Subject: short weld gland for our gas panels

We build gas panels and small vacuum lines. Their joints must come apart for service and seal again, many times, each time with a fresh flat metal gasket. We need a short gland for this face seal joint: the half that is butt welded to 1/4 inch tube. We use about 100,000 a year. This is a premium product, because a leak costs us far more than a fitting.

The parts around it are fixed. The tube is 6.35 mm outside with a 0.89 mm wall, and we weld it orbitally without filler. The weld head needs 8 mm of straight, tube-sized end. Panels are tight: allow at most 21 mm from weld face to gasket.

The nut has a 9/16-18 thread, 12.75 mm at its smallest, and a 9.1 mm back bore. It goes on from the weld end before welding. Its lip must bear flat, 4.8 mm behind the gasket contact. The gasket is 11.9 mm outside, 5.6 mm inside and 0.7 mm thick; stainless ones are annealed to about 150 HV. Its retainer clips over an 11.4 mm diameter and needs 1.5 mm of straight length. The other half of the joint presses on the gasket along a round ring of 7.85 mm diameter, 0.4 mm proud.

Fitters tighten by hand, then add 1/8 turn, or 1/4 turn on copper. Thrust can reach 12 kN on stainless gaskets.

The lines carry dry nitrogen, argon, hydrogen and silane. Nitrogen and argon reach 300 bar at room temperature. Other lines are pumped to 1e-8 mbar and baked empty at 150 °C. Helium leakage must stay below 1e-8 std cm³/s. Wetted faces must be Ra 0.4 µm or finer. The gland must not narrow the tube's bore, and should leave no gas pocket at the gasket.

The designer's answer:

**What the joint asks of the gland**

The gland has two jobs. At one end it continues the tube. At the other it presses a ring into a gasket while a nut pushes from behind. Three load cases follow:

- Gas at 300 bar in the thin weld end, where welding has softened the metal.
- 12 kN from the nut's lip, through the gland, into the gasket.
- Repeated tightening on fresh gaskets, which must not flatten the sealing face.

At 300 bar the gas pushes the halves apart with 30 MPa x π/4 x 7.85² = 1.45 kN. I estimate 9 to 12 kN of preload on a stainless gasket, still to be tested.

**From tube to gasket in 18.3 mm**

1. *One piece.* A sealing head welded to a length of tube would waste less bar, but it adds a second weld in the gas path. I make the gland in one piece with a straight bore.

2. *Length.* The stub is 9.6 mm long. The blend at its inner end leaves about 9.3 mm straight for the weld head, which needs 8 mm. Cone, neck, collar and head bring the total to 18.3 mm. Using the full 21 mm would only lengthen the stub.

3. *Stub and bore.* The stub is 6.35 mm outside with a 4.6 mm bore, so the wall is 0.875 mm. The tube's bore is 4.57 mm, so the step at the weld is 0.015 mm a side and the gland does not narrow the line. The weld face is flat with edges broken by only 0.05 mm, because the weld has no filler to make up lost metal.

4. *Wall stress.* The thick-wall formula gives 30 x (3.175² + 2.3²) / (3.175² - 2.3²) = 96 MPa. Annealed 316L yields at about 172 MPa, and I allow two thirds of that, 115 MPa. At 351 bar the stress is 113 MPa, so I rate the gland at 351 bar at room temperature.

**A ring that marks the gasket and keeps its shape**

5. *Bead or flat face.* The other half already has a ring, so this face could be flat. But the ring's pressure spreads through the 0.7 mm gasket. At 45 degrees, a 0.73 mm band becomes about 2.1 mm wide, with a third of the pressure. The seal would then depend on the flatness of a wide face. I put a matching bead on the same 7.85 mm circle, 0.4 mm proud.

6. *Bead radius.* An eighth turn at 1.411 mm pitch closes the joint by 0.18 mm, so each bead sinks at most 0.088 mm. With a section radius of 0.8 mm the contact band is then 0.73 mm wide. The mean pressure is 12,000 / (π x 7.85 x 0.73) = 670 MPa. A 0.4 mm radius would give a 0.50 mm band and about 970 MPa.

7. *Material.* The wetted metal is 316L, whose low carbon content protects the weld from sensitising. Annealed bar would be no harder than a stainless gasket, so the bead would flatten with it. I order strain-hardened bar with at least 600 MPa yield and 260 HV, checked on the bead's circle. A rounded line contact starts to yield at a mean pressure of about 1.4 times yield, here 840 MPa. That clears 670 MPa but not the 970 MPa of the sharper bead.

8. *Lands.* Flat lands lie 0.4 mm below the crest on both sides. They stay at least 0.31 mm clear of the gasket after 1/8 turn and 0.22 mm clear after 1/4 turn on copper. If they touched, they would take thrust from the bead. The price is a small gas pocket inside the bead.

9. *Flare.* The bore opens at 45 degrees from 4.6 to 5.6 mm, in line with the gasket's bore.

**Where the nut pushes**

10. *Collar.* One diameter of 11.4 mm for head and collar would be simpler to turn. With 0.2 mm edges it leaves only 30 mm² under the lip, or 400 MPa. A 12.65 mm collar passes the nut's thread with 0.05 mm a side and gives π/4 x (12.25² - 9.1²) = 52.8 mm². That is 227 MPa, which hardened bar carries and annealed bar would not.

11. *The 4.8 mm behind the gasket.* It divides into 1.6 mm of collar, 2.8 mm of head and 0.4 mm of bead. Shear between lip and bead is about 12,000 / (π x 9.1 x 4.4) = 95 MPa. The 11.4 mm head has a 0.5 mm lead-in and keeps 2.05 mm straight for the retainer.

12. *Neck and relief.* The 8.9 mm neck guides the nut's back bore with 0.1 mm a side. A 60 degree cone guides the nut onto it and takes only 0.74 mm of length. A 0.2 mm root radius straight off the neck would reach 9.3 mm diameter, under the lip. I undercut the neck by 0.23 mm through a 15 degree ramp, so the radius ends at 8.83 mm, inside the neck. A 0.3 mm radius would end at 9.09 mm, and a sharp-edged nut bore pushed against the neck would ride 0.016 mm up it. The price of the smaller radius is a finer insert tip that wears sooner.

**Making 100,000 clean faces a year**

Cold heading or casting would save metal, but risks laps or pores in wetted faces. I turn the gland from traceable 14 mm bar and accept that about three quarters of each blank becomes swarf.

- *Weld side:* turn stub, cone, neck, relief and collar. The ramp lets a slim insert into the relief.
- *Bore:* drill 4.3 mm and ream 4.5 mm in the same grip, so the wall is even at the weld, then part off. The depth is about four diameters.
- *Seal side:* grip the stub in a collet. Turn the head and the outer half of the bead, then bore the inner half and the flare. The two cuts meet on the crest.
- *Hone:* open the bore to 4.6 mm and remove the reamer's marks. Both ends are open.
- *Lap the bead:* remove any step between the two cuts, with a lap shaped to the 0.8 mm radius. A flat lap taking 0.04 mm would leave a flat 0.5 mm wide.
- *Surface:* electropolish and passivate. No tumbling, which would dent the bead.
- *Clean:* wash, dry, inspect, cap and bag.

There are no bought parts in the gland. Nut, gasket and retainer belong to the line.

**Fitting it to the line**

1. Face and deburr the tube.
2. Slide the nut over the stub, thread toward the head. After welding it is captive.
3. Uncap the bead so that purge gas can leave, butt stub to tube, purge and weld.
4. Seat a fresh gasket.
5. Run the nut up by hand, then add the counted turn.
6. Test with helium.

**Check against the brief**

- Length, 21 mm at most: met, 18.3 mm.
- Straight weld end, 8 mm: met, about 9.3 mm.
- Tube match and bore not narrowed: met at nominal size, 4.6 mm against 4.57 mm. With only 0.03 mm in hand, the honed bore must not finish below 4.57 mm.
- Nut passes over the gland: met at nominal size, 0.05 mm a side at the collar and 0.1 mm at the neck. The collar must not finish above 12.75 mm.
- Lip 4.8 mm behind the contact: met.
- Lip bears flat: met at nominal size, even with the nut pushed against the neck. In the 75 degree corner the root radius ends at 8.31 + 2 x 0.2 / tan 37.5° = 8.83 mm, inside the 8.9 mm neck.
- Gasket: met. The bead spans 6.2 to 9.5 mm over its foot radii, inside 5.6 to 11.9 mm.
- Retainer, 1.5 mm straight: met, 2.05 mm.
- 300 bar: met by calculation for the wall, 96 MPa against 115 MPa allowed; the seal at that pressure is to be tested.
- 12 kN thrust: met at the shoulder by calculation. At the bead, to be tested: if it sinks less than 0.09 mm, the band narrows and the margin to 840 MPa shrinks.
- Repeated remakes: to be tested.
- Leakage, 1e-8 mbar and the 150 °C bake: to be tested with gaskets fitted.
- Gases: met for the gland, whose wetted faces are bare 316L, with no plating, grease or rubber.
- Ra 0.4 µm: to be measured. The process aims at 0.25 µm.
- No gas pocket: missed. A ring gap 0.22 to 0.4 mm high remains inside the bead and must be purged. Release waits for the buyer's answer: may the gap stay, if the line is purged by repeated pumping and refilling before silane enters and before a joint is opened?
- Volume and cost: turning suits 100,000 a year; not costed.

Two trade-offs remain. Nothing stops an overtightened nut, because the counted turn alone sets the squeeze. A scratched bead cannot be repaired, so the gland must be cut off and replaced.

design.py (build123d, millimetres) builds the pieces and their assembly, and ends with product, the parts list, where each made piece names the folder of its shop programs. Its other words: bodies: what moves as one, the first standing still; order: each copy with the way it comes from, and how far; stands: false if it is held, hung or bolted down; part_of: the larger machine; yearly: how many are made in a year; spec: the ratings, loads, sizes and flows of such a product.

FILE: design.py
from math import radians, sqrt, tan

from build123d import *


LENGTH = 18.3  # weld face to the bead's crest
BORE_D = 4.6  # honed and electropolished to Ra 0.25 or finer

# Weld end 6.35: butts to 1/4 x 0.035 inch tube
STUB_D = 6.35
STUB_L = 9.6
WELD_EDGE = 0.05  # barely broken, for an orbital weld without filler
CONE_ANGLE = 60  # from the axis
CONE_BLEND = 0.4

# Face seal 1/4 gland: neck and collar take a 9/16-18 nut, the head a gasket retainer
NECK_D = 8.9
COLLAR_D = 12.65
COLLAR_L = 1.6
COLLAR_EDGE = 0.2
HEAD_D = 11.4
HEAD_EDGE = 0.5  # lead-in for the retainer
SHOULDER_TO_CREST = 4.8

# Undercut that keeps the shoulder's root radius clear of the nut's lip
RELIEF_L = 1.1
RELIEF_ANGLE = 15
RELIEF_R = 0.2

# Face seal 1/4 bead: sinks into a flat metal gasket 11.9 x 5.6 x 0.7
BEAD_D = 7.85  # circle of the crest
BEAD_H = 0.4  # over the lands on both sides
BEAD_R = 0.8
FOOT_R = 0.25  # at the foot of bead and head
FLARE_D = 5.6  # the bore opens as far as the gasket's bore
FLARE_ANGLE = 45  # from the axis

CONE_Z = STUB_L + (NECK_D - STUB_D) / 2 / tan(radians(CONE_ANGLE))
SHOULDER_Z = LENGTH - SHOULDER_TO_CREST
RELIEF_Z = SHOULDER_Z - RELIEF_L
RELIEF_D = NECK_D - 2 * RELIEF_L * tan(radians(RELIEF_ANGLE))
HEAD_Z = SHOULDER_Z + COLLAR_L
LAND_Z = LENGTH - BEAD_H
BEAD_W = 2 * sqrt(BEAD_H * (2 * BEAD_R - BEAD_H))
OUTER_FOOT = ((BEAD_D + BEAD_W) / 2, LAND_Z)
INNER_FOOT = ((BEAD_D - BEAD_W) / 2, LAND_Z)
FLARE_Z = LAND_Z - (FLARE_D - BORE_D) / 2 / tan(radians(FLARE_ANGLE))
AXIS_HEIGHT = COLLAR_D / 2

RATED_BAR = 351  # at room temperature
NUT_NEWTONS = 12000  # highest estimated thrust on the shoulder, at 1/8 turn on a 316L gasket

# Strain-hardened bar: the bead keeps its form on an annealed gasket of 150 HV
BAR_YIELD = 600  # MPa at least
BAR_HV = 260  # at least, on the bead's circle


def corners(sketch, *points):
    return [sketch.vertices().sort_by_distance(point)[0] for point in points]


def make_gland():
    with BuildPart() as gland:
        with BuildSketch(Plane.XZ) as section:
            with BuildLine():
                Polyline(
                    INNER_FOOT, (FLARE_D / 2, LAND_Z),  # inner land
                    (BORE_D / 2, FLARE_Z), (BORE_D / 2, 0),  # flare and bore
                    (STUB_D / 2, 0), (STUB_D / 2, STUB_L),  # stub
                    (NECK_D / 2, CONE_Z), (NECK_D / 2, RELIEF_Z),  # neck
                    (RELIEF_D / 2, SHOULDER_Z),  # relief
                    (COLLAR_D / 2, SHOULDER_Z), (COLLAR_D / 2, HEAD_Z),  # collar
                    (HEAD_D / 2, HEAD_Z), (HEAD_D / 2, LAND_Z), OUTER_FOOT,  # head and outer land
                )
                ThreePointArc(OUTER_FOOT, (BEAD_D / 2, LENGTH), INNER_FOOT)  # bead
            make_face()
            fillet(corners(section, (STUB_D / 2, STUB_L), (NECK_D / 2, CONE_Z)), CONE_BLEND)
            fillet(corners(section, (RELIEF_D / 2, SHOULDER_Z)), RELIEF_R)
            fillet(corners(section, (HEAD_D / 2, HEAD_Z), OUTER_FOOT, INNER_FOOT), FOOT_R)
            chamfer(corners(section, (STUB_D / 2, 0), (BORE_D / 2, 0)), WELD_EDGE)
            chamfer(corners(section, (COLLAR_D / 2, SHOULDER_Z), (COLLAR_D / 2, HEAD_Z)), COLLAR_EDGE)
            chamfer(corners(section, (HEAD_D / 2, LAND_Z)), HEAD_EDGE)
        revolve(axis=Axis.Z)
    return gland.part


if __name__ == "__main__":
    gland = make_gland()
    assembly = Compound(children=[
        Location((0, 0, AXIS_HEIGHT), (0, 90, 0)) * gland,  # Gland-1
    ])

product = {
    "name": "Face seal gland 1/4, short, tube butt weld",
    "yearly": 100000,
    "part_of": "process gas line",
    "stands": False,  # held by its weld and the nut of the line
    "pieces": {"Gland": {"folder": "gland", "material": "stainless steel 316L", "finish": "polished stainless steel"}},
    "bodies": {"gland": ["Gland-1"]},
    "order": [{"put": ["Gland-1"]}],
    "spec": {
        "size": [LENGTH, COLLAR_D, COLLAR_D],
        "grams": 6,
        "mates": [
            ["Gland-1", "face seal 1/4 gland", [LENGTH, 0, AXIS_HEIGHT], [1, 0, 0]],
            ["Gland-1", "weld end 6.35", [0, 0, AXIS_HEIGHT], [-1, 0, 0]],
        ],
        "wetted": ["Gland-1"],
        "vacuum": ["Gland-1"],
        "meets": ["N2", "Ar", "H2", "SiH4"],
        "bar": RATED_BAR,
        "mbar": 1e-9,
        "bake_c": 200,
        "loads": [{"in": "Gland-1", "bar": RATED_BAR},
                  {"on": "Gland-1", "newtons": NUT_NEWTONS, "way": [1, 0, 0], "at": [SHOULDER_Z, 0, AXIS_HEIGHT]}],
        "flows": [{"of": "nitrogen", "bar": RATED_BAR, "bore": BORE_D,
                   "in": [1, 0, AXIS_HEIGHT], "out": [LENGTH - 1, 0, AXIS_HEIGHT]}],
    },
}
